We run a group of orthopaedic workshops and fit people who have lost the four fingers of the right hand but keep the wrist, the palm and a thumb stump.
We need a myoelectric partial hand prosthesis with four powered fingers and a thumb, which our fitters finish on each wearer.

1. Volume: 100 a year, each made to a scan of the wearer. A typical stump is 87 mm wide and 43 mm thick.
2. The wearer puts it on alone with the left hand, and the wrist stays free to bend.
3. Size: at most 350 mm from rear rim to fingertips, 95 mm across the four fingers, and 95 mm from knuckle to fingertip. Mass: at most 650 g.
4. Carrying: 5 kg on each finger, and a 20 kg bag in the hooked hand. The thumb takes a push of 48 N on its end.
5. Gripping: at least 3.5 N at each fingertip anywhere in its travel. An empty hand closes within 1.2 s. Each finger follows the object's shape, and a grip holds if power is lost.
6. It holds a full 1 kg bottle, 75 mm across.
7. Control: the wearer can press with the thumb stump and tense one muscle on the back of the hand.
8. Supply: 7.4 V, as on our test benches. One charge lasts 8 hours with 300 grips.
9. Environment: daily wear with sweat and rain, never under water. What touches skin must pass ISO 10993-5 and -10.
10. Our fitters can change one finger with hand tools and leave the others in place.
11. The maker is a small precision workshop with its own 3D printing. It can't cut a steel tool for anything that differs between wearers, and has no staff for long hand laminating.

**Design reasoning**

**What the hand has to carry**

- Bag: 49 N hangs in the crook of each finger, 44 mm from the knuckle. That is 49 × 0.044 = 2.16 N m per knuckle, and 196 N on the hand.
- Fingertip: 49 N either way, 34 mm beyond the middle joint.
- Grip: 3.5 N at the tip, with the finger nearly open as the worst place.

**1. Finding room for four motors**

The stump fills the palm, so the motors can't go there. Motors on the forearm would pull cords across a wrist that must bend, and each bend would move the fingers. A motor with gearbox is 33.6 mm long. Laid across the knuckle it exceeds the 95 / 4 = 24 mm that each finger may take. So each 10 mm gearmotor lies lengthwise in its finger, in a tube 11.6 mm across. Hoods 17 mm wide stand about 21 mm apart.

**2. Holding a grip without current**

The bag puts 2.16 N m on a knuckle whose drive gives 0.49 N m. Spur or bevel gears would run backwards, so they would need a brake. A single-start worm of module 0.5 and 6 mm pitch diameter has a lead angle of 4.8 degrees and locks. It walks round a fixed bronze sector, cut with 24 teeth to the full turn. With the 64:1 gearbox, the whole ratio is 1536:1.

- Torque: 0.054 N m × 24 × 0.385 efficiency gives just under 0.50 N m, and 0.49 N m is counted on.
- Tip force: the nearly open tip moves about 116 mm per radian of the knuckle, so 0.49 / 0.116 = 4.2 N.
- Speed: 470 rpm / 24 is 117 degrees a second, so 102 degrees take 0.87 s unloaded.

**3. Keeping the bag's load out of the gearbox**

At the wheel's 6 mm pitch radius the bag gives 2.16 / 0.006 = 360 N of thrust. The worm floats on the gearbox's D-shaft, and a thrust ball bearing rated 640 N takes this load against a screwed bronze retainer. A bronze cup takes the smaller thrust of opening.

The wheel is held by the 3 mm axle and a 2 mm dowel, 4 mm apart. The dowel sees 2.16 / 0.004 = 540 N, or 93 MPa on two lugs 1.45 mm thick. The 7075-T6 aluminium base bears that, as it yields near 500 MPa.

**4. Curling the fingertip**

A second motor has no room. A cord only pulls, and would need a return spring. Two stainless spring struts push and pull instead, and turn the middle joint from about 18 to 128 degrees. Their least lever is 3.5 mm, so 49 N on the tip puts 49 × 34 / (2 × 3.5) = 240 N on each. The struts are bowed, to give a little under a knock.

**5. A thumb that stays where it is put**

The wearer has two signals, and opening and closing use both. A powered thumb would need a third. The thumb is therefore set with the other hand, on two friction hinges with 70 degrees of swing and 78 of flexion.

Four fingers are estimated to load a hinge with 1.9 N m. Disc springs press each hinge with 1,700 N. Two faces at a mean radius of 5 mm and a friction of 0.15 hold 2 × 0.15 × 1,700 × 0.005 = 2.6 N m. The swing axis stands at the heel of the palm, so that the hand opens round a bottle.

**6. Soft on the stump, stiff under the fingers**

One silicone socket runs from forearm to stump, with a basic wall of 2 mm. Only silicone and two cable bundles join hand and forearm across the wrist. A hinged frame would need its axis matched to each wearer's wrist. A stiff hand shell and a stiff cuff are screwed to eight M4 anchors cured into the silicone.

Carbon laminate for the shell would be thin and strong, but needs hours of hand work on each hand. Printed PA12 follows the scan directly, and brings cable spouts, tie bridges and the thumb's boss with it. Its wall is 2 mm, and 3.8 mm behind the fingers.

**7. Passing an 87 mm stump into a forearm cuff**

A closed ring that fits the forearm won't pass the stump. The cuff is a half shell, open by about 50 mm on the palm side, so the 43 mm thick stump enters on edge. A zip in the silicone lies in that opening, over a flap that keeps it off the skin.

**8. Fixing fingers to nylon**

A bent 1.5 mm stainless plate joins the four knuckles. A bracket is welded to it behind each finger, with lugs bedded in epoxy under the filler. Two M2 screws per finger pass from inside the shell through flanged steel spacers, so that creeping nylon doesn't slacken them.

**9. Signals, power and cables**

A force sensor under the thumb stump closes the hand, and an electrode on the back opens it. Each motor has its own current limit, so each finger stops on its own. There is no encoder; rising current also marks the ends of travel.

Two 850 mAh lithium cells in series give 7.4 V. Cells, controller and switch sit on the cuff, as the hand has no room. The switch cuts all drives.

Each motor lead is clamped in its finger and passes through a spout into the shell. The motor and sensor bundles cross the wrist sleeved, tied on both sides, each with a loose loop that pays out 20 mm.

**How it is made**

- Socket: silicone, cured at room temperature in a jacket and core printed for that wearer and used once.
- Shell and cuff: PA12 powder prints, lacquered. The filler is a resin print.
- Finger bases, housings, distal links and thumb swivel: milled 7075, hard anodised. Each housing's bore steps down from the front, so the whole drive enters from one end.
- Worms: turned 420 stainless, hardened, with ground journals. Wheels: phosphor bronze, cut to the worm's form and lapped.
- Struts, brackets, plate, hoods, lids and thumb core: laser-cut sheet, bent where needed.
- Sleeves, fingertips and thumb cover: press-moulded rubber. These don't change with the wearer, so their moulds are kept.
- Bought: gearmotors, thrust bearings, cells, sensors, switch module, disc springs, zip and screws.

**Assembly and service**

1. Load each housing from the front: cup, worm, thrust bearing, retainer, gearmotor. Tighten the set screw, clamp the lead, pull on the sleeve.
2. Pin the wheel into the base. Add housing, hood with struts, axle, end cap, distal link and tip.
3. Build the thumb and set its friction on the bench.
4. Weld the brackets to the plate, and bond spacers, plate and filler to the shell. Screw on fingers and thumb, then bond in the sensors.
5. Fill the cuff and seal its lids. Cure the socket round its anchors and zip.
6. Join the plugs in the empty shell, fold the socket in and drive the eight screws.

To change a finger, take out the socket, cut one cable tie, part one plug pair and undo two screws. Key holes in the shell reach the index finger's screws.

**Check against the brief**

- Made to each scan, without steel tools for it: met. 100 a year: not shown, as the hours of work on each hand must still be added up.
- Putting on alone: to be tested. Free wrist: only silicone and slack cables join hand and cuff, but how far it bends back before the shell meets the cuff's tongue is to be tested.
- Length: met, about 318 of 350 mm at most. Width over the fingers: met, about 85 of 95 mm. Knuckle to tip: met, 84 of 95 mm at most.
- Mass: met on an estimate of 480 g. Solid keels and sleeves may bring it near 550 g; to be weighed.
- 5 kg a finger: not yet shown in the crook. The bearing takes 360 N of its 640 N, but the bending of the wheel's module 0.5 teeth must be worked out. Missed at the tip of a nearly open finger, where 49 N would put 49 × 0.116 / 0.006 = 950 N on it. The finger needs a thrust bearing rated above that, and the wheel's teeth, its dowel and the bronze cup must be worked out for the same push, either way; all this may make it thicker.
- 20 kg bag: to be tested, as the silicone must also hold 196 N on the stump.
- Thumb, 48 N: missed as a hold, as the flexion hinge slips at 2.6 / 0.057 = 46 N, and the swing hinge at 2.6 / 0.076 = 34 N sideways. Stronger disc springs and screws must press each hinge with 2,550 N, which makes the thumb harder to set by hand. As 2 × 0.15 × 2,550 × 0.005 = 3.8 N m barely exceeds 48 × 0.076 = 3.6 N m, and the friction of 0.15 is a guess, the hold must then be measured. The push against its stop is to be tested.
- Tip force: met by calculation, 4.2 N at the worst place; the worm's efficiency is an estimate still to be tested. Closing: 0.87 s of the 1.2 s allowed at the motor's free speed, so met if friction slows it by less than a quarter; to be timed.
- Following the object: met from finger to finger, with one drive each; missed within a finger, as the struts fix the curl. A yielding strut would let a tip that touches first give way until the rest of the finger touches too, but carry less there, and a tip would still stand off where the rest touches first: does the buyer want that? Holding without power: met by calculation, as a worm drive under 50% efficiency can't be driven back. Greased and shaken, it is to be tested.
- Bottle: to be tested for 75 mm of opening and for slip. Four tips press with 4 × 4.2 = 17 N, so 9.8 N of weight needs a friction of 9.8 / (2 × 17) = 0.29.
- Supply: met, 7.4 V. Charge: met by calculation, 8 h × 35 mA + 300 × 2 s × 2.2 A = 650 mAh of 850. Aged cells are to be tested.
- Sweat and rain: cells and controller are sealed in, but the plugs in the shell are not, and the finger drives have only grease and an open hood. The plugs need seals and the hoods a shield, neither of them in the model yet; then to be tested.
- ISO 10993-5 and -10: to be tested on the cured silicone, the electrode and the pressure sensor.
- Finger change: met.

Weak spots that stay open:

- The bronze wheel is a wearing part, as its flank pressure is above what bronze bears in continuous running. Worn teeth could drop a bag, so a wear test must set how much play a finger may have before its wheel is changed.
- There is no slip clutch. On a nearly open finger, 640 N × 0.006 / 0.116 = 33 N at the tip reaches the thrust bearing's rating. The stronger bearing is to raise that to 49 N; what a fall puts on the tip must still be worked out.
- Four motors at their 0.83 A limit draw 3.3 A through a 3 A fuse. That is brief, but the fuse must be rated higher, or the controller must hold the sum below 3 A.

I haven't drawn any of these changes into the model that follows. I hold back its release until the thrust bearing with wheel teeth, dowel and cup, the thumb's springs and screws, the wheel's wear limit, the fuse, the plugs' seals and the hoods' shield are settled; the curl waits for the buyer's answer.

design.py (build123d, millimetres) builds the pieces and their assembly, and ends with product, the parts list, where each made piece names the folder of its shop programs. Its other words: bodies: what moves as one, the first standing still; joins: how the copies of a body hold; joints: a tree, each at 0 in the pose drawn; stops: copies that meet at the end of a range; loops: pins that close a linkage; couples: gears, screws, belts and cables; order: each copy with the way it comes from, and how far; show: about six seconds of the product at work; stands: false if it is held, hung or bolted down; mounted: what a wall, door or bench holds; carries: the load of its use; yearly: how many are made in a year; spec: the ratings, loads, sizes and flows of such a product; drives: what moves each axis; tools: tool points with their payload; harnesses: wires and cables with their ends, holds and runs, cut to length. Part 1 of 3:

FILE: design.py
"""Myoelectric partial hand, right side: four worm-driven fingers, a friction thumb, shell, socket and battery cuff."""
import functools
import math
from bisect import bisect

from build123d import *


# ---------------------------------------------------------------- where things stand
# ARM: x from the socket's rim to the knuckles, y to the thumb's side, z to the back of the hand.
ARM = Pos(-150, 0, 34) * Rot(0, -7, 0) * Rot(28, 0, 0)
KNUCKLE_ROW = Pos(228, 7, -3) * Rot(-11, -7, -14)
HAND = ARM * KNUCKLE_ROW
FINGERS = {  # knuckle in HAND, spread, roll, flexion
    "little": ((-4.3, -32, -6), -1, -2.5, 53),
    "ring": ((0, -10.6, -2.5), 0, -2.5, 54),
    "middle": ((4, 10.6, 2.2), 0, 0, 54),
    "index": ((0.3, 32, 6.4), 1.5, 1, 56),
}
STRAIGHT, TRAVEL = -6, 102  # the open finger against its hood, and the knuckle's travel
CLOSED = STRAIGHT + TRAVEL

# ---------------------------------------------------------------- finger: x along it, y along the knuckle axle
MODULE, TEETH, PRESSURE_ANGLE, BACKLASH = 0.5, 24, 25, 0.03
WORM_D, WORM_HALF, WORM_HUB_D = 6, 2.8, 5.6
LEAD = math.pi * MODULE
WORM_TIP_D, WORM_ROOT_D = WORM_D + 2 * MODULE, WORM_D - 2.5 * MODULE
PITCH_R = MODULE * TEETH / 2
WHEEL_D, WHEEL_W, WHEEL_BACK, WHEEL_UNDER = 13.3, 5, -6, -3.2
WHEEL_HEEL, HEEL_R = 5, 1  # the sector's end is rounded, where the motor's lead passes
HOB_R, THROAT_R, GAP_FLOOR = WORM_D / 2 + 1.25 * MODULE, WORM_D / 2 - MODULE, 0.42  # the wheel's roots and tips, about the worm's axis
GAPS = [(k + 0.5) * 360 / TEETH for k in range(-2, 8)]  # only where the worm walks
DRIVE_Z = PITCH_R + WORM_D / 2
LOCK_AT, LOCK_D, LOCK_L = (-4, -0.5), 2, 8
CUP_X, CUP_D, CUP_L, CUP_FLOOR, PIVOT_D, FLOAT = -5, 4.5, 2, 0.5, 2.5, 0.05  # the worm's rear bearing
CUP_LEAD, CUP_DRILL = 0.6, CUP_D - 0.2  # its chamfer clears the seat's unreamed end
THRUST, THRUST_X = (4, 9, 4), 5  # thrust ball bearing F4-9M: bore, outside, height
# The retainer, M9.5 x 0.5, has no seat: it is run in until the worm is snug, backed off a tenth of a turn for FLOAT, and locked.
# The gearmotor lies on it, and both can stand SETTING either way of where they are drawn
RETAINER_THREAD, RETAINER_PITCH, RETAINER_L, RETAINER_EDGE, SETTING = 9.5, 0.5, 2.8, 0.3, 0.5
SPANNER_R, SPANNER_D = 3.15, 1  # a pin spanner turns the retainer
WORM_ROOM_D = THRUST[1] + 0.05
RETAINER_X = THRUST_X + THRUST[2]
MOTOR_D, GEARBOX_L, MOTOR_L, TERMINALS_L, SLIP = 10, 16.6, 17, 1.6, 0.04
MOTOR_X = RETAINER_X + RETAINER_L
THREAD_X, BORE_X = RETAINER_X - SETTING - 0.2, MOTOR_X - SETTING
MOTOR_END = MOTOR_X + GEARBOX_L + MOTOR_L
WORM_REAR, WORM_FRONT = CUP_X + CUP_FLOOR + FLOAT, MOTOR_X - 0.2
SHAFT_D, SHAFT_FLAT, SHAFT_L, PILOT_D, PILOT_L = 2, 0.75, 3.2, 1.5, 4.8  # the worm floats on the gearbox's D-shaft
SET_SCREW_X, SET_SCREW_D, SET_SCREW_L = 13.8, 2.5, 3  # holds the gearbox in its bore

TUBE_R, TUBE_REAR, TUBE_FRONT, TUBE_HEEL_R = 5.8, -5.8, 53.2, 3.5
HEEL_STEP, HEEL_BLENDS = (-4.2, 12.1), (0.5, 1.05, 1.8)  # the tube ends short of the rear wall's shoulder
KEEL_HALF, KEEL_Z, KEEL_START, LUG_R = 5.4, 0.8, 11.5, 4.6
KEEL_END, KEEL_RELIEF = 44, (46.3, 3.1)  # room to set the struts' front rivets
STOP_L = 1.4  # the lugs' noses, on which the closed finger stops
FORK_HALF, FORK_END, FORK_TOP = 4.1, 8.5, 3.2
WINDOW_W, WINDOW_END, WINDOW_TOP = 5.4, 6.7, 6.2
GROOVE_W, GROOVE_START, LEAD_Z, LEAD_SLOT, LEAD_SLOT_TOP = 2.5, 16.3, 2.1, (41.5, 48), 4.7  # the motor leads' way
CLAMP_X, CLAMP, CLAMP_CORNER, CLAMP_SLOT = 29, (6, 6.2, FORK_TOP - KEEL_Z), 1.1, (1.8, 1.7)  # it pinches the 2 mm lead in a pocket of the keel
MIDDLE_AT = (50, 7.5)
AXLE_D, AXLE_EDGE, PRESS, RUN = 3, 0.15, 0.02, 0.05
BUSH_D, BUSH_END = 4, 7.2
CAP_D, CAP_H, CAP_EDGE, CAP_ROOM_D, CAP_ROOM_L = 12, 3.6, 2.5, 8, TERMINALS_L
CAP_X = MOTOR_END + SETTING

CHEEK_IN, HOOD_T, HOOD_TOP, HOOD_UNDER = 7.3, 1.2, 18, -3.2
CHEEK_OUT = CHEEK_IN + HOOD_T
KNUCKLE_AXLE_L = 2 * CHEEK_OUT  # pressed in flush: it carries the struts' pull on both cheeks
HOOD_CENTRE = HOOD_TOP - CHEEK_OUT
HOOD_FRONT, HOOD_RAKE, HOOD_CORNER = 8.2, 10, 4.5
BASE_BACK, BASE_WALL, BASE_STEP = -10, -7, (-6.2, 2)  # the open finger stops on the wall
CLEVIS_IN, CLEVIS_OUT, CLEVIS_R = 2.55, 4, 2.9
BASE_SCREWS = (9, -0.3)  # heights
HOOD_SCREW_AT, HOOD_SCREW_L, HOOD_SCREW_HEAD, HOOD_SCREW_CLEAR = (-8.1, -0.8), 4, 3, 1.7
HOOD_TAP_L, HOOD_DRILL_L = 3.8, 4.6

# Two wavy spring struts turn the middle joint from 19 to 128 degrees. 49 N on the fingertip put up to 240 N on each, either way.
STRUT_AT, CRANK_AT, STRUT_L = (4.2, 5), (5.9, -1.9), 50.3
STRUT_T, STRUT_W, STRUT_EYE = 1.2, 2.8, 2.5
STRUT_IN = CHEEK_IN - RUN - STRUT_T
STRUT_WAVE, STRUT_BEND_R = [(10, 0), (17, 2.8), (35, 2.8), (42, -0.4)], 6  # under the sleeve
PIN_D, PIN_PEENED = 1.8, 2.3
PIN_SHOULDER, PIN_HEAD = 2.5, 3.1  # shoulder rivets, their heads sunk into the struts
PIN_IN = STRUT_IN - RUN
STRUT_BORE = PIN_SHOULDER + RUN

DISTAL_HALF, CHEEK_R, BRIDGE, BRIDGE_HALF = 8.7, 3.4, (11.6, 14), 7.2
BRIDGE_UNDER, CHEEK_UNDER, FORK_R = -2.5, (7, -5.2), 1.5
TANG_W, TANG_H, TANG_L, TANG_DROOP, TANG_Z = 7, 3.4, 11, 24, -1.5
JOINT_HEAD_D, JOINT_HEAD_PROUD = 4.48, 0.35  # ISO 10642 M2
CRANK_SINK = PIN_PEENED + 2 * (DISTAL_HALF - CHEEK_OUT)
# Rubber skins: x, half width, bottom, top, height of the widest line, fullness above and below it
SLEEVE = [(12.8, 8.2, -0.2, 15.8, 6.5, 2.1, 6), (20, 8.25, -0.5, 16, 6.5, 2.1, 5.5), (28, 8.3, -1.4, 16.1, 6.5, 2.1, 4.5),
          (36, 8.3, -2.6, 16.1, 6.5, 2.1, 4), (44, 8.2, -3, 16, 6.5, 2, 4), (48.5, 7.7, -3, 15.8, 6.5, 2, 4), (53, 6.9, -2, 15.4, 7.5, 2, 4)]
SLEEVE_CUT = [(33, -4.6), (47, 10.3), (49, 11.4), (52, 11.8), (54, 14)]
SLEEVE_SEAM, SEAM_W, SEAM_H = 3.2, 0.4, 0.15  # the mould's parting line, along both sides
SLEEVE_CHANNEL, STRETCH = (CHEEK_IN + RUN, 9.6), 0.4
TUNNEL_Z, TUNNEL_SLOPE, TUNNEL_L, TUNNEL_BORE, TUNNEL_D = -0.8, 10, 16, 3, 5  # under the sleeve, it takes the motor's lead in
TIP = [(14, 7.5, -4.7, 1.9, -1.4, 4, 4), (17, 7.4, -6.1, 1, -2.4, 3.2, 3.4), (20, 7.1, -7.9, -0.2, -3.8, 2.6, 2.8),
       (23, 6.8, -10.2, -1.7, -5.5, 2.4, 2.5), (26, 6.4, -12.6, -3.4, -7.4, 2.3, 2.3), (29, 5.8, -14.3, -5.5, -9.5, 2.3, 2.2),
       (31.5, 4.8, -14.7, -7.6, -11.1, 2.2, 2.1), (33.2, 3.3, -14.4, -9.5, -12, 2, 2), (34.1, 1.3, -13.4, -11.3, -12.3, 2, 2)]
LITTLE_TIP = [TIP[0], (17, 7.1, -6.3, 0.6, -2.7, 3.4, 3.4), (20, 6.5, -9, -0.9, -4.6, 3, 2.8), (23, 5.9, -12, -2.3, -6.4, 3, 2.4),
              (25.5, 5.1, -13.2, -3.6, -7.6, 2.8, 2.2), (27.2, 3.6, -12.8, -5.4, -9, 2.3, 2), (28.1, 1.4, -11.2, -9, -10.1, 2, 2)]
TIP_POINT, LITTLE_TIP_POINT = (31, 0, -14), (25.5, 0, -13)

# ---------------------------------------------------------------- brackets and adapter plate
SHEET_T, SHEET_R, M2_CLEAR = 1, 1, 2.2
BRACKET_W, BRACKET_UNDER, BRACKET_BEND_Z, BRACKET_SHOULDER = 11, -2.8, 14.6, 12.1
LUG_W, LUG_PITCH, LUG_L, LUG_BEND = 1.7, 3.2, 14, 63
PLATE_T, PLATE_R = 1.5, 1.5
PLATE_X = BASE_BACK - SHEET_T - PLATE_T / 2
PLATE_BACK = PLATE_X - PLATE_T / 2
SEAT_HALF, PLATE_TOP, PLATE_UNDER, PLATE_CORNERS = 7, 14.3, -6.5, (2, 4)
# A spout of the shell carries each finger's lead through the plate and under the base; the plug passes its bore
WIRE_Z, SPOUT_BORE, SPOUT, SPOUT_Z, SPOUT_X = -6, (4.6, 3.6), (6.8, 5.6), -6.2, (-27, -7.2)
SPOUT_FLARES = [(-22, 4, 0), (-17, 3, 0.2), (-13, 0, 0), (-8.7, 0, 0), (SPOUT_X[1], 0.5, 0.5)]  # both mouths are eased: x, more width, more height
SPOUT_ROOT_X, SPOUT_ROOT_W = -13, 9  # the little finger's spout stands out of the shell, and is wider round its inner flare
PLATE_NOTCH = (SPOUT[0] + 0.6, SPOUT[1] + 0.6, 2)
TIE_BRIDGE, TIE_SLOT, TIE_ROOT = (6, 2.4, 3), (3.4, 1.8), 1.1  # bridges for cable ties: along the cable, across, high
TIE_AT, TIE_LEAN, TIE_SIDES = (5.6, 6), 45, (1, 1, -1, -1)  # on the shell's front wall, for each finger's lead
# The bases' screws bolt the plate to the shell's front wall, through flanged spacers that keep the nylon from creeping
FRONT_WALL, BOND, SPACER_D, SPACER_FLANGE, SPACER_FLANGE_T, BASE_SCREW_L = 3.8, 0.1, 3.4, 7, 0.8, 10
WALL_BACK = PLATE_BACK - FRONT_WALL
LUG_BED, KEY_HOLE_D = 2.5, 4.6  # the shell under the lugs; the key's way to the index finger's screws

# ---------------------------------------------------------------- socket, shell and cuff, in ARM
# The socket's outer form, from one wearer's scan: x, y0, y1, z0, z1, fullness, skew of the section
LIMB = [(0, -27, 36, -30, 26, 2.1, 0), (45, -30, 31, -27, 25, 2.1, 0), (90, -36, 27, -28, 22, 2.2, 0),
        (122, -38, 33, -28, 25, 2.2, 0), (152, -37, 46, -26, 31, 2.3, 0.08), (172, -36, 55, -25, 31, 2.5, 0.16),
        (192, -33, 56, -22, 22, 2.8, 0.24), (204, -28, 52, -17, 13, 3.2, 0.28), (216, -21, 44, -11, 6, 3.6, 0.28)]
# Swellings: x, angle from y toward z, height, reach along, reach round
HEEL, HYPOTHENAR, THENAR = (144, 224, 7, 12, 20), (188, 215, 6, 18, 26), (188, 12, 6, 12, 16)
WRIST_HEEL, WRIST_PAD, ULNA = (104, 222, 2.6, 14, 24), (116, 150, 2, 24, 16), (68, 203, 5, 20, 21)
SHELL_SWELLINGS = [(155, 90, 4.5, 11, 20), (207, 60, 2.4, 9, 28), (202, 128, -1.6, 8, 18)]  # over the electrode, at the knuckles
WIRE_BED, SENSOR_BED = (176, 90, -4.5, 32, 25), (173, -48, -4, 20, 21)
BED_ENDS = [(187, 90, 1.8, 10, 21), (185, -48, 1.3, 7, 17)]  # both beds run out on the dome, which keeps its wall over the stump's end
SHELL_SCREWS = [(171, 144), (169, 54), (167, 265), (168, 5)]  # x, angle
CUFF_SCREWS = [(21.5, 197), (84, 195), (21.5, -12), (90, -12)]
# The silicone is thicker under both beds, and in soft pads that put 1.5 mm between each anchor and the skin
BUILD_UPS = [(167, 90, 2.9, 12.5, math.inf), (176, 90, 2.7, 33, 32), (173, -50, 2.2, 22, 25), (171, 5, 0.6, 14, 20),
             *[(x, a, 2.9, 14, 24) for x, a in CUFF_SCREWS]]
TONGUE_RIDGE, CUFF_BAND = (98, 58, 9, 39, 30), (57, 73, 3, 33, 106)
SOCKET_WALL, SHELL_WALL, CUFF_WALL, LAY, FILLER_T = 2, 2, 1.8, 0.25, 1.1
BEAD_R, BEAD_SUNK, BEAD_LIFT = 1.2, 0.7, 1.45  # rolled rims and the crease: their middle under the socket's face, and over shell's and cuff's inner face
SOCKET_DOME = (176, 193)
STYLOID_WINDOW = (141, 129, 21, 23)  # x, angle, length, width
SOCKET_CREASE = [(103, 141), (116, 152), (129, 165), (143, 176), (151, 179)]  # x, angle
HEEL_SLIT, HEEL_SLIT_SLANT = (140, 201, 36, 6), 22
# The zip lies in a ridge of the socket, over a flap that grows from one lip and reaches under the other
ZIP_ANGLE, ZIP_END, ZIP_DEPTH, ZIP_TAPE_T, ZIP_CHAIN_T = 268, 136, 0.1, 0.5, 1.3
ZIP_TAPES, ZIP_SLIT, ZIP_CHAIN = 20, 8, 4  # degrees to each side
ZIP_RIDGE = (68, ZIP_ANGLE, 1.4, 82, 28)
FLAP_TOP, FLAP_EDGE, FLAP_GAP = -1.1, 13, 0.4  # its lift, its edge in degrees, and the cut that parts it from the lip
SLIDER_X, SLIDER, PULL = 7, (9, 6.4, 3.4), (14, 5, 1)
SHELL_REAR, SHELL_SKEW = 155, 0.1
SHELL_SCOOP = [(128, 30), (135, 18), (142, 6), (149, -4), (156, -14), (162, -26), (164, -45)]  # x, z: the rim at the little finger's side
SHELL_SEAM = [(162, 177), (172, 176), (184, 171), (193, 165), (199, 156)]  # x, angle
BED_DEPTH = 9
DRIP_AT, DRIP_R, DRIP_H = (201, 224), 6, 1
FILLER_EDGE = [(180, -31), (179, -25), (180, -17), (179, -10), (180, -2), (178, 9), (182, 18), (180, 31), (180, 43), (188, 51), (203, 52), (210, 50),
               (213, 44), (213, 36), (214, 27), (212, 18), (208, 8), (206, -1), (201, -9), (198, -18), (194, -23), (191, -27), (190, -31), (185, -31)]
FILLER_PORES = [(202.6, 3, 2.8), (192.2, 33.9, 2.6), (206.2, 33, 2.6), (211, 35, 2), (194.7, 5.6, 1.8), (194.9, -17.1, 1.6), (202.5, 10.4, 1.6),
                (197, 47, 2.2)]  # x, y, across
FILLER_PITS = [[(191, -6.5), (191.5, -1), (194.5, -1), (196.5, 2.5), (197.5, -3), (196.5, -7.5), (194, -11)],
               [(195.8, -14), (197.2, -10), (199, -5.7), (200.8, -4.2), (199.2, -9.2), (197.2, -13.6)],
               [(181, -28), (181, -25), (182, -23.5), (182.5, -26.5)],
               [(192, 10), (192.5, 14), (197, 15.5), (197, 11.5), (196, 8)],
               [(188, -23), (190.5, -19.5), (192, -21), (190.5, -23.5), (188.5, -25.5)],
               [(196.5, 33), (197.5, 36), (201.5, 36.5), (200.5, 32)]]
TRUSS_D, TRUSS_H, TRUSS_L, SPOT_H = 8.5, 1.9, 4, 1.75  # the spot face stands so high over the socket
ANCHOR_D, ANCHOR_FLANGE, ANCHOR_FLANGE_T, ANCHOR_H = 6, 12, 0.5, 4.7  # sleeve nuts, their flanges cured into the silicone
ANCHOR_KEYS, ANCHOR_KEY_R, ANCHOR_KEY_D = 6, 4.4, 1.8  # the silicone runs through these holes
CUFF_REAR, CUFF_FRONT = 15, 96
CUFF_GAP, FOOT_D = (220, 329), 11  # degrees that are open on the palm side; the feet under its thumb-side screws
TONGUE_ANGLE = 62
TONGUE = [(90, 33), (100, 25), (112, 19), (126, 16), (136, 12), (137, 2), (133, -10), (122, -14), (105, -16), (90, -22)]
CUFF_BEAD = [(96, 222), (96, 200), (96, 175), (96, 150), (96, 125), (96.4, 106), (99, 94), (105, 89.4), (114, 87.5), (124, 86.6), (132, 83.4),
             (136.2, 73), (137.2, 62), (135, 51.5), (126, 46), (115, 40.6)]  # x, angle: the rolled front edge
CELL, CELL_PAD_T = (40, 25, 8), 0.5
CELL_POCKET, CELL_NOTCH = (CELL[0] + 1.5, CELL[1] + 0.8), (4.4, 2.6)
LID_T, LID_LAP, RIM_H, LID_NOTCH_X, LID_NOTCH = 0.5, 1.2, 7, -23.6, (4.4, 5.6)  # lids seal cells and controller toward the arm
TRUNK_HOLES = {"Motors": (-4.6, 3, 3.6), "Sensors": (3.5, 2.8, 2.8)}  # y, z and bore, in the box's front wall
CUFF_TIES, SHELL_TIES = [(88, 52), (88, 34)], [(161, 77), (164, 87)]  # x, angle: on both sides of the wrist, for motors and sensors
CELL_PODS = [(65, 98), (65, 150)]
WRAP = [(26, 10.6), (33, 4.4), (38, 1.2), (43, 0), (86.5, 0), (89, 0.7), (91, 2.4), (93, 5.6), (95.5, 10.6)]  # x, drop from its full height
WRAP_ROUND = (62, 191)
BOX_AT, BOX_TILT, BOX_SIZE = (50, 40), 3, (56, 27, 10.5)
BOX_POCKET = (BOX_SIZE[0] - 3.2, BOX_SIZE[1] - 3.2)
BOX_BROW_AT, BOX_BROW = (24.2, 0, 7.1), (6.6, 21, 6.1)  # it joins the box's front wall to its roof, under the rising tongue
BOARD, BOARD_X, BOARD_POSTS, POST_H, POST_D = (40, 22, 1), -1, [(-3, -8), (8, -8)], 2.2, 5.6
BOARD_RADIO, RADIO_RECESS, BOARD_SOUNDER = (-15.2, 4.3), (17, 11, 0.6), (4.9, 3.6)
SOUND_PORT_Z, SOUND_PORT_D, MEMBRANE_D, MEMBRANE_T = 5.5, 2.5, 6, 0.2  # in the box's rear wall, behind a vent that keeps sweat and rain out
BOARD_PLUGS = {"J1": (16.4, 4.6), "J2": (16.4, -6.1), "J3": (-8.6, 5.5), "J4": (-8.6, -8.1)}  # motors, sensors, cells, switch
SWITCH_AT, SWITCH = (57, -9), (28, 13, 5)
ELECTRODE_AT, ELECTRODE = (166, 102), (18, 12, 4.6)
SENSOR_AT, SENSOR_D, SENSOR_T = (167, -48), 12, 4.2
ANVIL_D = 8  # both sensors are bonded to the shell, and the socket's windows button over them

# ---------------------------------------------------------------- thumb, in HAND
# The swing axis stands at the heel of the palm, so that the hand opens round a bottle
THUMB_AT, THUMB_HEADING = (-52.5, 24.6, -21.5), 35
THUMB_SWING, THUMB_FLEX = 7.5, 3.5
SWING_RANGE, FLEX_RANGE = (-55, 15), (-25, 53)
MOUNT_T, MOUNT_HALF, MOUNT_BACK = 4, 6.7, -27
MOUNT_SCREWS, MOUNT_CORNER, M3_CLEAR = (-11, -21.5), 5, 3.2
MOUNT_HEAD_D, INSERT_L = 6.72, 5.7  # ISO 10642 M3 in a heat-set insert
THUMB_BOSS = [((-9, 0, MOUNT_T), 38, 19), ((-7.5, -2, 13), 44, 25), ((-1, -9, 23), 58, 32)]  # it grows out of the palm: middle, length, width
NOSE_R, SHOULDER, STOP_LAND, LEAF_T, LEAF_END, FLEX_X, FLEX_Z = 6.5, 7, (4, 6), 3.6, 9, 19, -2.4
# Each friction hinge: the leaf turns on a flanged post, between two bronze washers. The post's hexagon slides in the fixed leaf,
# behind which springs and screw draw it up, so that neither of them ever turns
FRICTION_D, FRICTION_T, HINGE_D, HINGE_HEX = 2 * NOSE_R, 0.5, 7, 6
FRICTION_BORE = HINGE_D + 0.1
HINGE_FLANGE_T, HINGE_JOURNAL, HINGE_L, HINGE_EDGES = 1.5, 3.6, 8, (0.6, 0.4)
# Three nested pairs in series, pressed 0.6 in all, give 1700 N: 2.6 N m of friction against 1.9 N m of a four-finger grip
DISCS, DISC_BORE, DISC_D, DISC_T, DISC_CONE = 6, 4.2, 12, 0.8, 0.1
PAIR_H = 2 * DISC_T + DISC_CONE
STACK_H = DISCS // 2 * PAIR_H
CORE_T, CORE_H, CORE_L, CORE_UNDER, CORE_ROOT, CORE_WAIST = 3, 8, 61, -14.5, (9, 2.6), 33
THUMB_COVER = [(9, 5.2, -16.6, 5, -6, 2.6, 2.6), (16, 6, -18, 3, -7.6, 2.4, 2.4), (24, 6.8, -19.6, 0.4, -9.6, 2.2, 2.2),
               (33, 7.5, -21, -1.8, -11.3, 2.1, 2.1), (41, 8.2, -22.4, -2.2, -12, 2.1, 2.1), (48, 8.7, -22.6, -1.4, -12, 2.1, 2.1),
               (54, 8.7, -21.5, -0.8, -11.3, 2.1, 2.1), (60, 8, -19.4, -1.2, -10.5, 2.1, 2.1), (65, 6.7, -17.2, -2.6, -10, 2.1, 2.1),
               (68.5, 4.7, -14.9, -4.8, -9.8, 2, 2), (70.6, 1.7, -11.8, -7.8, -9.8, 2, 2)]

LOW = (Align.CENTER, Align.CENTER, Align.MIN)
HIGH = (Align.CENTER, Align.CENTER, Align.MAX)
SUB = Mode.SUBTRACT


# ---------------------------------------------------------------- helpers
def sin(degrees):
    return math.sin(math.radians(degrees))


def cos(degrees):
    return math.cos(math.radians(degrees))


def tan(degrees):
    return math.tan(math.radians(degrees))


def polar(r, degrees):
    return r * cos(degrees), r * sin(degrees)


def touch(point, r, side):
    """Where a line from the point touches the circle of radius r about the origin."""
    return polar(r, math.degrees(math.atan2(point[1], point[0]) + side * math.acos(r / math.hypot(*point))))


def outline(*points):
    """A face with these corners, facing up."""
    turning = sum(a[0] * b[1] - a[1] * b[0] for a, b in zip(points, points[1:] + points[:1]))
    return Face(Wire.make_polygon(points if turning > 0 else points[::-1]))


def near(sketch, *points):
    """The corners of a sketch that lie nearest to these points."""
    return [sketch.vertices().sort_by_distance((*p, 0))[0] for p in points]


def turned(*profile):
    """A solid of revolution about z, from its (radius, z) corners."""
    with BuildPart() as part:
        with BuildSketch(Plane.XZ):
            add(outline(*profile))
        revolve(axis=Axis.Z)
    return part.part


def countersink(head, hole):
    """A 90 degree countersink under z = 0."""
    return turned((0, 0), (head / 2, 0), (hole / 2, (hole - head) / 2), (0, (hole - head) / 2))


def side_seat(at, y):
    """A place on a finger's side at (x, z), its z pointing outward."""
    return Pos(at[0], y, at[1]) * Rot(-math.copysign(90, y), 0, 0)


def on_drive(x):
    """A place on the drive's axis, its z pointing to the fingertip."""
    return Pos(x, 0, DRIVE_Z) * Rot(0, 90, 0)


def oval(angle, fullness):
    r = (abs(cos(angle)) ** fullness + abs(sin(angle)) ** fullness) ** (-1 / fullness)
    return polar(r, angle)


def hoop(points):
    return Wire([Edge.make_spline(points, periodic=True, parameters=list(range(len(points) + 1)))])


def rubber_body(rows):
    """A smooth solid along x through the rows of a rubber skin."""
    hoops = []
    for x, half, bottom, top, mid, above, below in rows:
        ring = [oval(a, above if sin(a) > 0 else below) for a in range(-80, 280, 15)]
        hoops.append(hoop([Vector(x, half * u, mid + v * (top - mid if v > 0 else mid - bottom)) for u, v in ring]))
    return Solid.make_loft(hoops)


def bead(points):
    """A round bead along a smooth line through the points."""
    path = Edge.make_spline(list(points))
    return Solid.sweep(Face(Wire.make_circle(BEAD_R, Plane(path @ 0, z_dir=path % 0))), path)


# ---------------------------------------------------------------- the wearer's form
def limb_row(x):
    k = min(max(bisect([r[0] for r in LIMB], x) - 1, 0), len(LIMB) - 2)
    before, a, b, after = LIMB[max(k - 1, 0)], LIMB[k], LIMB[k + 1], LIMB[min(k + 2, len(LIMB) - 1)]
    h = b[0] - a[0]
    t = (x - a[0]) / h
    return [(1 + 2 * t) * (1 - t) ** 2 * a[i] + t * t * (3 - 2 * t) * b[i]
            + h * t * (1 - t) * ((1 - t) * (b[i] - before[i]) / (b[0] - before[0]) - t * (after[i] - a[i]) / (after[0] - a[0]))
            for i in range(1, 7)]


def swelling(shape, x, angle, edge=2):
    at, toward, height, along, around = shape
    return height * math.exp(-((x - at) / along) ** edge - (((angle - toward + 180) % 360 - 180) / around) ** edge)


def skin(x, angle, lift=0.0, shrink=1.0):
    """The point that stands lift above the socket's outer form."""
    def plain(x, angle):
        y0, y1, z0, z1, fullness, skew = limb_row(x)
        u, v = oval(angle, fullness)
        y, dy = (y0 + y1) / 2, u * (y1 - y0) / 2
        return Vector(x + skew * y, y, (z0 + z1) / 2), Vector(skew * dy, dy, v * (z1 - z0) / 2)

    centre, spoke = plain(x, angle)
    around, along = (c + s - centre - spoke for c, s in (plain(x, angle + 0.5), plain(x + 0.5, angle)))
    slant = around.cross(along).normalized().dot(spoke.normalized())
    rise = lift / slant + sum(swelling(s, x, angle) for s in (HEEL, HYPOTHENAR, THENAR, WRIST_HEEL, WRIST_PAD, ULNA))
    return centre + (spoke + spoke.normalized() * rise) * shrink


def socket_lift(x, angle):
    return sum(swelling(s, x, angle, 4) for s in (WIRE_BED, SENSOR_BED, *BED_ENDS)) + swelling(ZIP_RIDGE, x, angle, 8)


def stump_lift(x, angle):
    """The stump, which is the socket's smooth inner face"""
    return -SOCKET_WALL - sum(swelling(s, x, angle, 4) for s in BUILD_UPS)


def shell_lift(x, angle):
    return LAY + sum(swelling(s, x, angle) for s in SHELL_SWELLINGS)


def cuff_lift(x, angle):
    return LAY + math.hypot(swelling(TONGUE_RIDGE, x, angle, 4), swelling(CUFF_BAND, x, angle, 8))


def seat(x, angle, lift=None, more=0.0, span=5):
    """A place on a layer over the socket: z outward, x toward the fingers."""
    def point(x, angle):
        return skin(x, angle, more + (lift(x, angle) if lift else 0))

    along, around = point(x + 3, angle) - point(x - 3, angle), point(x, angle + span) - point(x, angle - span)
    return Plane(point(x, angle), along, around.cross(along)).location


ROUND = range(ZIP_ANGLE - 360, ZIP_ANGLE, 9)


def layer(lift, more, start, end, count):
    """The solid inside a layer over the socket."""
    stations = [start + (end - start) * k / count for k in range(count + 1)]
    return Solid.make_loft([hoop([skin(x, a, lift(x, a) + more) for a in ROUND]) for x in stations])


@functools.cache
def socket_body(lift, start, depth=0.0):
    """The solid that lies depth under the socket's outer or inner face, with its domed end."""
    crown, end = SOCKET_DOME[0], SOCKET_DOME[1] - depth - (SOCKET_WALL if lift is stump_lift else 0)
    stations = [(start + (crown - start) * k / 20, 1) for k in range(21)]
    stations += [(crown + (end - crown) * sin(a), cos(a) ** 0.7) for a in (20, 40, 57, 71, 81)]
    return Solid.make_loft([hoop([skin(x, a, lift(x, a) - depth, f) for a in ROUND]) for x, f in stations])


@functools.cache
def shell_body(more, start=146, end=218):
    return layer(shell_lift, more, start, end, 12)


# ---------------------------------------------------------------- finger pieces
def base_side():
    """The base from the side: wall, step and clevis."""
    step_x, step_z = BASE_STEP
    with BuildSketch() as sketch:
        add(outline((BASE_BACK, HOOD_UNDER), (step_x, HOOD_UNDER), touch((step_x, HOOD_UNDER), CLEVIS_R, 1),
                    touch((BASE_WALL, step_z), CLEVIS_R, -1), (BASE_WALL, step_z), (BASE_WALL, HOOD_TOP), (BASE_BACK, HOOD_TOP)))
        Circle(CLEVIS_R)
    return sketch.sketch


def arch(half):
    """The round-topped section of base and hood, in y and z."""
    with BuildSketch() as sketch:
        with BuildLine():
            Polyline((-half, HOOD_CENTRE), (-half, HOOD_UNDER), (half, HOOD_UNDER), (half, HOOD_CENTRE))
            CenterArc((0, HOOD_CENTRE), half, 0, 180)
        make_face()
    return sketch.sketch


def make_finger_base():
    with BuildPart() as part:
        extrude(Plane.XZ * base_side(), CHEEK_IN + 1, both=True)
        extrude(Plane.YZ * arch(CHEEK_IN), 12, both=True, mode=Mode.INTERSECT)
        with BuildSketch(Plane.YZ.offset(BASE_STEP[0])):
            Rectangle(20, 10)
            Rectangle(2 * CLEVIS_OUT, 10, mode=SUB)
            Rectangle(2 * CLEVIS_IN, 10)
        extrude(amount=12, mode=SUB)
        with BuildSketch(Plane.XZ):
            Circle((AXLE_D - PRESS) / 2)
            with Locations(LOCK_AT):
                Circle(LOCK_D / 2)
        extrude(amount=CLEVIS_OUT, both=True, mode=SUB)
        with BuildSketch(Plane.YZ.offset(BASE_BACK)):
            with Locations(*[(0, z) for z in BASE_SCREWS]):
                Circle(1)  # M2
        extrude(amount=BASE_STEP[0] - BASE_BACK, mode=SUB)
        with Locations(*[side_seat(HOOD_SCREW_AT, s * CHEEK_IN) for s in (-1, 1)]):
            Cylinder(0.8, HOOD_TAP_L, align=HIGH, mode=SUB)  # M1.6
            Cylinder(0.625, HOOD_DRILL_L, align=HIGH, mode=SUB)
    return part.part


def hood_front(z):
    return HOOD_FRONT - z * tan(HOOD_RAKE)


def make_hood():
    with BuildPart() as part:
        with BuildSketch(Plane.XZ) as side:
            corner = (hood_front(HOOD_UNDER), HOOD_UNDER)
            add(outline((BASE_BACK, HOOD_UNDER), corner, (hood_front(HOOD_TOP + 1), HOOD_TOP + 1), (BASE_BACK, HOOD_TOP + 1)))
            fillet(near(side, corner), HOOD_CORNER)
            for at, d in (((0, 0), AXLE_D), (STRUT_AT, PIN_D), (HOOD_SCREW_AT, HOOD_SCREW_CLEAR)):
                with Locations(at):
                    Circle(d / 2, mode=SUB)
        extrude(amount=10, both=True)
        extrude(Plane.YZ * (arch(CHEEK_IN + HOOD_T) - arch(CHEEK_IN)), 12, both=True, mode=Mode.INTERSECT)
        for at, head, hole in ((HOOD_SCREW_AT, HOOD_SCREW_HEAD, HOOD_SCREW_CLEAR), (STRUT_AT, PIN_PEENED, PIN_D)):
            with Locations(*[side_seat(at, s * CHEEK_OUT) for s in (-1, 1)]):
                add(countersink(head, hole), mode=SUB)
    return part.part


def wheel_flank(r, z, side):
    """The point of a gap's flank at a radius, z off the wheel's middle: as far as the worm's thread reaches while it rolls through. The gap lies along x."""
    def reach(turn):
        x, y = polar(r, turn)
        on_worm = math.hypot(DRIVE_Z - x, z)
        thread = side * ((LEAD - worm_gap(on_worm)) / 2 + BACKLASH) + MODULE / 2 * math.atan2(z, DRIVE_Z - x)
        return side * (turn - math.degrees((y - thread) / PITCH_R))

    last = math.degrees(math.acos(min(wheel_root(z) / r, 1)))
    return Vector(*polar(r, side * max(reach(last * k / 100) for k in range(-100, 101))), z)


def wheel_root(z):
    return DRIVE_Z - math.sqrt(HOB_R ** 2 - z ** 2)


def gap_side(z, side):
    """One side of a gap: the corner of its floor, and the flank from there out."""
    root = wheel_root(z)
    floor = (wheel_flank(root, z, -1) + wheel_flank(root, z, 1)) / 2 + Vector(0, side * GAP_FLOOR / 2)
    start, end = root + 0.25, WHEEL_D / 2 + 0.25
    return [floor, *[wheel_flank(start + (end - start) * (k / 5) ** 1.5, z, side) for k in range(6)]]


def wheel_gap():
    sections = []
    for k in range(-6, 7):
        a, b = (gap_side((WHEEL_W / 2 + 0.05) * k / 6, side) for side in (-1, 1))
        sections.append(Wire([Edge.make_line(b[0], a[0]), Edge.make_line(*a[:2]), Edge.make_spline(a[1:], parameters=list(range(6))),
                              Edge.make_line(a[-1], b[-1]), Edge.make_spline(b[:0:-1], parameters=list(range(6))), Edge.make_line(b[1], b[0])]))
    return Solid.make_loft(sections)


def make_worm_wheel():
    """A throated sector whose flanks wrap the worm and bear on it across their width. Its axis is z, y is the back of the finger."""
    with BuildPart() as part:
        with BuildSketch(Plane.XZ):
            Rectangle(WHEEL_D / 2, WHEEL_W, align=(Align.MAX, Align.CENTER))
            with Locations((-DRIVE_Z, 0)):
                Circle(THROAT_R, mode=SUB)
        revolve(axis=Axis.Z)
        with Locations(*[Rot(0, 0, a) for a in GAPS]):
            add(wheel_gap(), mode=SUB)
        with Locations((WHEEL_BACK, WHEEL_UNDER)):
            Box(20, 20, 10, align=(Align.MIN, Align.MIN, Align.CENTER), mode=Mode.INTERSECT)
        with BuildSketch():
            with Locations((WHEEL_HEEL - HEEL_R, WHEEL_UNDER + HEEL_R)):
                Rectangle(4, 4, align=(Align.MIN, Align.MAX))
                Circle(HEEL_R, mode=SUB)
        extrude(amount=WHEEL_W, both=True, mode=SUB)
        Hole(AXLE_D / 2)
        with Locations(LOCK_AT):
            Hole(LOCK_D / 2)
    return part.part


def worm_profile():
    """Radius and place along the finger, from the rear pivot to the front journal."""
    rear, front = PIVOT_D / 2, THRUST[0] / 2
    return [(rear - 0.2, WORM_REAR), (rear, WORM_REAR + 0.2), (rear, -WORM_HALF), (WORM_TIP_D / 2, -WORM_HALF), (WORM_TIP_D / 2, WORM_HALF),
            (WORM_HUB_D / 2, WORM_HALF), (WORM_HUB_D / 2, THRUST_X), (front, THRUST_X), (front, WORM_FRONT - 0.2), (front - 0.2, WORM_FRONT)]


def shaft_section(play=0.0):
    """The gearbox's D-shaft."""
    with BuildSketch() as sketch:
        Circle((SHAFT_D + play) / 2)
        with Locations((SHAFT_FLAT + play / 2, 0)):
            Rectangle(SHAFT_D, SHAFT_D, align=(Align.MIN, Align.CENTER), mode=SUB)
    return sketch.sketch


def worm_gap(r):
    """The width of the worm's groove at a radius."""
    return LEAD / 2 + BACKLASH + 2 * (r - WORM_D / 2) * tan(PRESSURE_ANGLE)


def make_worm():
    """Its axis is z, with z = 0 over the knuckle. One start, right hand."""
    root, over = WORM_ROOT_D / 2, WORM_TIP_D / 2 + 0.1
    section = Plane.XZ * outline((root, -worm_gap(root) / 2), (over, -worm_gap(over) / 2), (over, worm_gap(over) / 2), (root, worm_gap(root) / 2))
    groove = Solid.sweep(section, Wire([Edge.make_helix(LEAD, LEAD, WORM_D / 2)]), is_frenet=True)
    with BuildPart() as part:
        add(turned((0, WORM_REAR), *worm_profile(), (0, WORM_FRONT)), rotation=(0, 0, 45))
        for k in range(-3, 4):
            add(Pos(0, 0, k * LEAD) * groove, mode=SUB)
        extrude(Plane.XY.offset(WORM_FRONT) * shaft_section(SLIP), -SHAFT_L, mode=SUB)
        with Locations((0, 0, WORM_FRONT)):
            Cylinder(PILOT_D / 2, PILOT_L, align=HIGH, mode=SUB)  # room for the broach's chips
    return part.part


def make_pivot_cup():
    """Its floor takes the worm's thrust when the finger opens."""
    with BuildPart() as part:
        Cylinder((CUP_D + PRESS) / 2, CUP_L, align=LOW)
        chamfer(part.edges().sort_by(Axis.Z)[0], CUP_LEAD)
        with Locations((0, 0, CUP_FLOOR)):
            Cylinder((PIVOT_D + RUN) / 2, CUP_L, align=LOW, mode=SUB)
    return part.part


def make_bearing_retainer():
    """The worm's front bush, which backs the thrust bearing. Its axis is z, counted from the knuckle."""
    with BuildPart() as part:
        with Locations((0, 0, RETAINER_X)):
            add(ring(THRUST[0] + RUN, RETAINER_THREAD, RETAINER_L, RETAINER_EDGE))
            with PolarLocations(SPANNER_R, 2):
                Hole(SPANNER_D / 2)
    return part.part


def housing_side():
    """The proximal housing from the side: tube, keel and knuckle lug with its nose."""
    top, heel, keel = DRIVE_Z + TUBE_R + 0.2, (TUBE_REAR, FORK_TOP), (KEEL_START, KEEL_Z)
    nose = [(BASE_STEP[0] * cos(CLOSED) - z * sin(CLOSED), BASE_STEP[0] * sin(CLOSED) + z * cos(CLOSED)) for z in (HOOD_UNDER + STOP_L, HOOD_UNDER)]
    with BuildSketch() as sketch:
        add(outline((TUBE_REAR, top), heel, touch(heel, LUG_R, 1), touch(nose[0], LUG_R, -1), *nose, keel,
                    (KEEL_END, KEEL_Z), KEEL_RELIEF, (TUBE_FRONT, KEEL_RELIEF[1]), (TUBE_FRONT, top)))
        Circle(LUG_R)
        fillet(near(sketch, keel, KEEL_RELIEF), 4.5)
        fillet(near(sketch, (TUBE_REAR, top)), TUBE_HEEL_R)
    return sketch.sketch


def heel_step():
    """What is cut from the tube's rear end, seen from the side."""
    (x, z), top = HEEL_STEP, DRIVE_Z + TUBE_R + 0.2
    corners = [(TUBE_REAR, z), (x, z), (x, top)]
    with BuildSketch() as sketch:
        add(outline((TUBE_REAR, z - 1), *corners, (0, top), (0, top + 3), (TUBE_REAR - 3, top + 3), (TUBE_REAR - 3, z - 1)))
        for corner, r in zip(corners, HEEL_BLENDS):
            fillet(near(sketch, corner), r)
    return sketch.sketch


def make_proximal_housing():
    # the blind bore's steps (diameter, floor): cup, worm, retainer's thread, motor
    steps = [(CUP_DRILL, CUP_X), (CUP_D, CUP_X + CUP_LEAD), (WORM_ROOM_D, CUP_X + CUP_L), (RETAINER_THREAD, THREAD_X), (MOTOR_D, BORE_X)]
    with BuildPart() as part:
        extrude(Plane.XZ * housing_side(), KEEL_HALF, both=True)
        split(bisect_by=Plane.XY.offset(DRIVE_Z), keep=Keep.BOTTOM)
        with Locations(on_drive(TUBE_REAR)):
            Cylinder(TUBE_R, TUBE_FRONT - TUBE_REAR, align=LOW)
        extrude(Plane.XZ * heel_step(), 10, both=True, mode=SUB)
        for bore, floor in steps:
            with Locations(on_drive(floor)):
                Cylinder(bore / 2, TUBE_FRONT - floor, align=LOW, mode=SUB)
        with Locations(on_drive(TUBE_FRONT)):
            add(countersink(MOTOR_D + 0.6, MOTOR_D), mode=SUB)
        with Locations((SET_SCREW_X, 0, 0)):
            Cylinder(SET_SCREW_D / 2, DRIVE_Z, align=LOW, mode=SUB)  # M2.5
        for x0, x1, width, corner, top in housing_pockets():
            with BuildSketch(Plane.XY.offset(top)):
                with Locations(((x0 + x1) / 2, 0)):
                    SlotOverall(x1 - x0, width) if corner == width / 2 else RectangleRounded(x1 - x0, width, corner)
            extrude(amount=-15, mode=SUB)
        with BuildSketch(Plane.XZ):
            with Locations((0, 0), MIDDLE_AT):
                Circle(BUSH_D / 2)
        extrude(amount=10, both=True, mode=SUB)
    return part.part


def housing_pockets():
    """Cut from the palm side (x0, x1, width, corner, ceiling): fork, wheel window, lead notch, lead groove, lead slot, the clamp's pocket."""
    leads = [(FORK_END - 3, GROOVE_START, KEEL_Z), (GROOVE_START, LEAD_SLOT[1], FORK_TOP), (*LEAD_SLOT, LEAD_SLOT_TOP)]
    return [(TUBE_REAR - 4, FORK_END, 2 * FORK_HALF, 2.6, FORK_TOP), (TUBE_REAR - 3, WINDOW_END, WINDOW_W, 1.1, WINDOW_TOP),
            *[(x0, x1, GROOVE_W, GROOVE_W / 2, top) for x0, x1, top in leads],
            (*[CLAMP_X + s * (CLAMP[0] / 2 + 0.1) for s in (-1, 1)], CLAMP[1] + 0.2, CLAMP_CORNER, FORK_TOP)]


def make_lead_clamp():
    """The sleeve shuts it into its pocket."""
    with BuildPart() as part:
        with BuildSketch():
            RectangleRounded(*CLAMP[:2], CLAMP_CORNER)
        extrude(amount=CLAMP[2])
        with Locations((0, 0, CLAMP[2])):
            Box(CLAMP[0], *CLAMP_SLOT, align=HIGH, mode=SUB)
        chamfer(part.edges().group_by(Axis.Z)[-1].filter_by(Axis.X).sort_by(Axis.Y)[1:3], 0.3)
    return part.part


def make_end_cap():
    """Its axis is z, counted from the knuckle; x points to the palm."""
    spigot, top = (MOTOR_D - SLIP) / 2, TUBE_FRONT + CAP_H
    with BuildPart() as part:
        with BuildSketch(Plane.XZ) as half:
            add(outline((0, CAP_X + CAP_ROOM_L), (CAP_ROOM_D / 2, CAP_X + CAP_ROOM_L), (CAP_ROOM_D / 2, CAP_X), (spigot - 0.3, CAP_X),
                        (spigot, CAP_X + 0.3), (spigot, TUBE_FRONT), (CAP_D / 2, TUBE_FRONT), (CAP_D / 2, top), (0, top)))
            fillet(near(half, (CAP_D / 2, top)), CAP_EDGE)
        revolve(axis=Axis.Z)
        with Locations(Pos(DRIVE_Z - MIDDLE_AT[1], 0, MIDDLE_AT[0]) * Rot(90, 0, 0)):
            Cylinder(BUSH_D / 2, 20, mode=SUB)
        with Locations((spigot, 0, CAP_X)):
            Box(4, GROOVE_W, CAP_ROOM_L, align=LOW, mode=SUB)
    return part.part


def ring(bore, outside, length, edge=0.0):
    with BuildPart() as part:
        Cylinder(outside / 2, length, align=LOW)
        if edge:
            chamfer(part.edges().filter_by(GeomType.CIRCLE), edge)
        if bore:
            Hole(bore / 2)
    return part.part


def make_bush():
    return ring(AXLE_D + RUN, BUSH_D + PRESS, BUSH_END - FORK_HALF, 0.15)


def make_middle_bush():
    """It pins the end cap, and is drifted out to change the motor."""
    return ring(AXLE_D + RUN, BUSH_D + PRESS, 2 * BUSH_END, 0.15)


def strut_pin_blank(more=0.0):
    """Head, shoulder and shank, along z from the middle of the finger."""
    with BuildPart() as part:
        with Locations((0, 0, PIN_IN)):
            add(countersink(PIN_HEAD, PIN_SHOULDER), rotation=(180, 0, 0))
            for d, length in ((PIN_SHOULDER, CHEEK_IN - PIN_IN), (PIN_D, CHEEK_OUT + more - PIN_IN)):
                Cylinder(d / 2, length, align=LOW)
    return part.part


def make_strut_pin():
    """As set: peened flush into the cheek's countersink."""
    with BuildPart() as part:
        add(strut_pin_blank())
        with Locations((0, 0, CHEEK_OUT)):
            add(countersink(PIN_PEENED, PIN_D))
    return part.part


def make_knuckle_axle():
    return ring(0, AXLE_D, KNUCKLE_AXLE_L, AXLE_EDGE)


def make_middle_axle():
    return ring(2, AXLE_D, 2 * CHEEK_IN, AXLE_EDGE)  # M2 from both ends


def strut_outline():
    with BuildSketch() as sketch:
        with BuildLine():
            FilletPolyline((0, 0), *STRUT_WAVE, (STRUT_L, 0), radius=STRUT_BEND_R)
            offset(amount=STRUT_W / 2)
        make_face()
        with Locations((0, 0), (STRUT_L, 0)):
            Circle(STRUT_EYE)
        fillet([v for v in sketch.vertices() if (0 < v.X < 3 or STRUT_L - 3 < v.X < STRUT_L) and abs(v.Y) > 0.01], 1.5)
    return sketch.sketch


def make_strut():
    with BuildPart() as part:
        extrude(strut_outline(), STRUT_T, dir=(0, 0, 1))
        with Locations((0, 0), (STRUT_L, 0)):
            Hole(STRUT_BORE / 2)
            with Locations(Rot(180, 0, 0), Pos(0, 0, STRUT_T)):  # both faces, so that it fits either side
                add(countersink(PIN_HEAD, STRUT_BORE), mode=SUB)
    return part.part


def tang_point(along, up):
    x, z = polar(along, -TANG_DROOP)
    return BRIDGE[1] + x + up * sin(TANG_DROOP), TANG_Z + z + up * cos(TANG_DROOP)

def distal_side():
    """The distal link from the side: cheek, bridge and drooping tang."""
    half = TANG_H / 2
    slant, back = half * tan(TANG_DROOP), tang_point(-2, half)
    with BuildSketch() as sketch:
        with BuildLine():
            Polyline(touch(CHEEK_UNDER, CHEEK_R, -1), CHEEK_UNDER, (BRIDGE[0], BRIDGE_UNDER), tang_point(slant, -half), tang_point(TANG_L, -half))
            ThreePointArc(tang_point(TANG_L, -half), tang_point(TANG_L + half, 0), tang_point(TANG_L, half))
            Polyline(tang_point(TANG_L, half), back, touch(back, CHEEK_R, 1))
            ThreePointArc(touch(back, CHEEK_R, 1), (-CHEEK_R, 0), touch(CHEEK_UNDER, CHEEK_R, -1))
        make_face()
        fillet(near(sketch, CHEEK_UNDER, (BRIDGE[0], BRIDGE_UNDER), tang_point(slant, -half), back), 4.5)
    return sketch.sketch


def distal_plan():
    """The distal link from the back: fork and tang."""
    side = [(-6, DISTAL_HALF), (BRIDGE[0] - 1, DISTAL_HALF), (BRIDGE[1], BRIDGE_HALF), (BRIDGE[1], TANG_W / 2), (32, TANG_W / 2)]
    with BuildSketch() as sketch:
        add(outline(*side, *[(x, -y) for x, y in side[::-1]]))
        fillet(near(sketch, (BRIDGE[1], TANG_W / 2), (BRIDGE[1], -TANG_W / 2)), FORK_R)
    return sketch.sketch


def distal_gap():
    with BuildSketch() as sketch:
        with Locations((BRIDGE[0] - 10, 0)):
            RectangleRounded(20, 2 * CHEEK_IN, FORK_R)
    return sketch.sketch


@functools.cache
def make_distal_link():
    with BuildPart() as part:
        extrude(Plane.XZ * distal_side(), 10, both=True)
        extrude(distal_plan() - distal_gap(), 12, both=True, mode=Mode.INTERSECT)
        with BuildSketch(Plane.XZ):
            Circle(M2_CLEAR / 2)
            with Locations(CRANK_AT):
                Circle(PIN_D / 2)
        extrude(amount=10, both=True, mode=SUB)
        with Locations(*[side_seat((0, 0), s * (DISTAL_HALF + JOINT_HEAD_PROUD)) for s in (-1, 1)]):
            add(countersink(JOINT_HEAD_D, M2_CLEAR), mode=SUB)
        with Locations(*[side_seat(CRANK_AT, s * DISTAL_HALF) for s in (-1, 1)]):
            add(countersink(CRANK_SINK, PIN_D), mode=SUB)
    return part.part


def make_fingertip(rows=TIP):
    with BuildPart() as part:
        add(rubber_body(rows))
        add(make_distal_link(), mode=SUB)
    return part.part


def make_little_fingertip():
    return make_fingertip(LITTLE_TIP)


def sleeve_bore():
    """Room for tube, keel and both struts, in y and z."""
    half, top = SLEEVE_CHANNEL
    with BuildSketch() as sketch:
        with Locations((0, (KEEL_Z + top) / 2)):
            RectangleRounded(2 * half, top - KEEL_Z, 0.8)
        with Locations((0, DRIVE_Z)):
            Circle(TUBE_R - STRETCH / 2)
    return sketch.sketch


TUNNEL = Plane(Pos(SLEEVE[0][0], 0, TUNNEL_Z) * Rot(0, -TUNNEL_SLOPE, 0) * Plane.YZ.location)


def tunnel_bore():
    """The lead's way, which rises into the keel's groove."""
    with BuildPart() as part:
        with BuildSketch(TUNNEL):
            with Locations((0, 2)):
                SlotCenterToCenter(4, TUNNEL_BORE, rotation=90)
        extrude(amount=TUNNEL_L, both=True)
    return part.part


def make_sleeve():
    with BuildPart() as part:
        with BuildSketch(TUNNEL):
            Circle(TUNNEL_D / 2)
        extrude(amount=TUNNEL_L, both=True)
        split(bisect_by=Plane.YZ.offset(SLEEVE[0][0]))
        add(rubber_body(SLEEVE))
        add(rubber_body([(x, half + SEAM_H, *rest) for x, half, *rest in SLEEVE]) & Solid.make_box(60, 20, SEAM_W, Plane((0, -10, SLEEVE_SEAM - SEAM_W / 2))))
        extrude(Plane.YZ * sleeve_bore(), 60, mode=SUB)
        add(tunnel_bore(), mode=SUB)
        extrude(Plane.XZ * outline(*SLEEVE_CUT, (SLEEVE_CUT[-1][0], SLEEVE_CUT[0][1])), 10, both=True, mode=SUB)
    return part.part


# ---------------------------------------------------------------- brackets and adapter plate
def knuckle(name):
    """A finger's base in HAND."""
    at, spread, roll, _ = FINGERS[name]
    return Pos(*at) * Rot(0, 0, spread) * Rot(roll, 0, 0)


def spot(place, *point):
    return (place * Pos(*point)).position


def way(place, *direction):
    return spot(place, *direction) - place.position


LUG_ROOT = Pos(BASE_BACK - SHEET_T - SHEET_R, 0, BRACKET_BEND_Z) * Rot(0, -LUG_BEND, 0) * Pos(SHEET_R, 0, 0)


def bracket_face():
    """The bracket's flat part, in y and z."""
    neck = LUG_PITCH + LUG_W / 2
    side = [(BRACKET_W / 2, BRACKET_UNDER), (BRACKET_W / 2, BRACKET_SHOULDER), (neck, BRACKET_SHOULDER + 1.5)]
    return outline(*side, *[(-y, z) for y, z in side[::-1]])


def make_knuckle_bracket():
    with BuildPart() as part:
        with BuildSketch(Plane.YZ.offset(BASE_BACK)):
            add(bracket_face())
            with Locations(*[(k * LUG_PITCH, BRACKET_BEND_Z - 1) for k in (-1, 0, 1)]):
                Rectangle(LUG_W, 2)
            with Locations(*[(0, z) for z in BASE_SCREWS]):
                Circle(M2_CLEAR / 2, mode=SUB)
        extrude(amount=-SHEET_T)
        revolve(part.faces().group_by(Axis.Z)[-1], Axis((BASE_BACK - SHEET_T - SHEET_R, 0, BRACKET_BEND_Z), (0, -1, 0)), LUG_BEND)
        with Locations(*[LUG_ROOT * Pos(SHEET_T / 2, k * LUG_PITCH, 0) for k in (-1, 0, 1)]):
            Box(SHEET_T, LUG_W, LUG_L, align=LOW)
    return part.part


def plate_line(x, beyond=0.0):
    """The stepped line of the four seats from above, at x behind each knuckle."""
    points = []
    for k, (at, spread, _, _) in enumerate(FINGERS.values()):
        for y in (-SEAT_HALF - beyond * (k == 0), SEAT_HALF + beyond * (k == 3)):
            p = spot(Pos(*at) * Rot(0, 0, spread), x, y, 0)
            points.append((p.X, p.Y))
    return points


def plate_front(more=0.0):
    """The adapter plate from the front, in y and z."""
    heights = [at[2] for at, *_ in FINGERS.values() for _ in range(2)]
    corners = [[(y, h + z) for (_, y), h in zip(plate_line(PLATE_X), heights)] for z in (PLATE_UNDER, PLATE_TOP)]
    with BuildSketch() as sketch:
        add(outline(*corners[0], *corners[1][::-1]))
        fillet(near(sketch, corners[1][0], corners[1][-1]), PLATE_CORNERS[1])
        fillet(near(sketch, corners[0][0], corners[0][-1]), PLATE_CORNERS[0])
        if more:
            offset(amount=more)
    return sketch.sketch


def plate_strip():
    """The bent strip from above."""
    with BuildSketch() as sketch:
        with BuildLine():
            FilletPolyline(*plate_line(PLATE_X, 30), radius=PLATE_R + PLATE_T / 2)
            offset(amount=PLATE_T / 2)
        make_face()
    return sketch.sketch


def make_adapter_plate():
    with BuildPart() as part:
        extrude(plate_strip(), 40, both=True)
        extrude(Plane.YZ * plate_front(), 30, both=True, mode=Mode.INTERSECT)
        for name in FINGERS:
            with BuildSketch(Plane(knuckle(name) * Plane.YZ.offset(PLATE_X).location)):
                with Locations(*[(0, z) for z in BASE_SCREWS]):
                    Circle(M2_CLEAR / 2 + 0.1)
                with Locations((0, SPOUT_Z)):
                    RectangleRounded(*PLATE_NOTCH)
            extrude(amount=1, both=True, mode=SUB)
    return part.part


# ---------------------------------------------------------------- socket, shell, filler and cuff
def screw_seats():
    """Where the screws' heads meet their anchors: the shell's, then the cuff's."""
    return [seat(*at, socket_lift, span=11) * Pos(0, 0, SPOT_H) for at in SHELL_SCREWS + CUFF_SCREWS]


def zip_body(start, end, *section):
    """A strip along the zip, from the (degrees aside, lift) corners of its section."""
    stations = [start + (end - start) * k / 13 for k in range(14)]
    return Solid.make_loft([Wire.make_polygon([skin(x, ZIP_ANGLE + a, lift) for a, lift in section]) for x in stations])


def zip_slit(start=-1):
    """The slider's way, and the cut that frees the flap under it."""
    return zip_body(start, ZIP_END, (-ZIP_SLIT, 3), (-ZIP_SLIT, FLAP_TOP), (0, FLAP_TOP), (ZIP_SLIT, FLAP_TOP), (FLAP_EDGE, FLAP_TOP - FLAP_GAP),
                    (FLAP_EDGE + 3, -3.5), (FLAP_EDGE + 4, -3.5), (FLAP_EDGE + 1, FLAP_TOP), (ZIP_SLIT, FLAP_TOP + FLAP_GAP), (ZIP_SLIT, 3))


@functools.cache
def make_zip():
    """The shut chain with both its tapes."""
    tape = (ZIP_CHAIN, (ZIP_CHAIN + ZIP_TAPES) / 2, ZIP_TAPES)
    under, over = [(a, -ZIP_DEPTH) for a in tape], [(a, ZIP_TAPE_T - ZIP_DEPTH) for a in tape[::-1]]
    half = [*under, *over, (ZIP_CHAIN, ZIP_CHAIN_T - ZIP_DEPTH)]
    return zip_body(SLIDER_X - 3, ZIP_END + 4, *half, *[(-a, lift) for a, lift in half[::-1]])


def make_zip_slider():
    with BuildPart() as part:
        with Locations(seat(SLIDER_X, ZIP_ANGLE, more=-ZIP_DEPTH - 0.9)):
            add(block(SLIDER, 2, 0.4))
            with Locations((PULL[0] / 2 - 1, 0, SLIDER[2])):
                add(block(PULL, 2, 0.3))
        add(make_zip(), mode=SUB)
    return part.part


# The electrode's contacts press 0.3 into the skin; the pressure sensor stands 0.3 off the resting thumb stump.
ELECTRODE_SEAT = seat(*ELECTRODE_AT, stump_lift, 0.2)
SENSOR_SEAT = seat(*SENSOR_AT, stump_lift, 0.3)
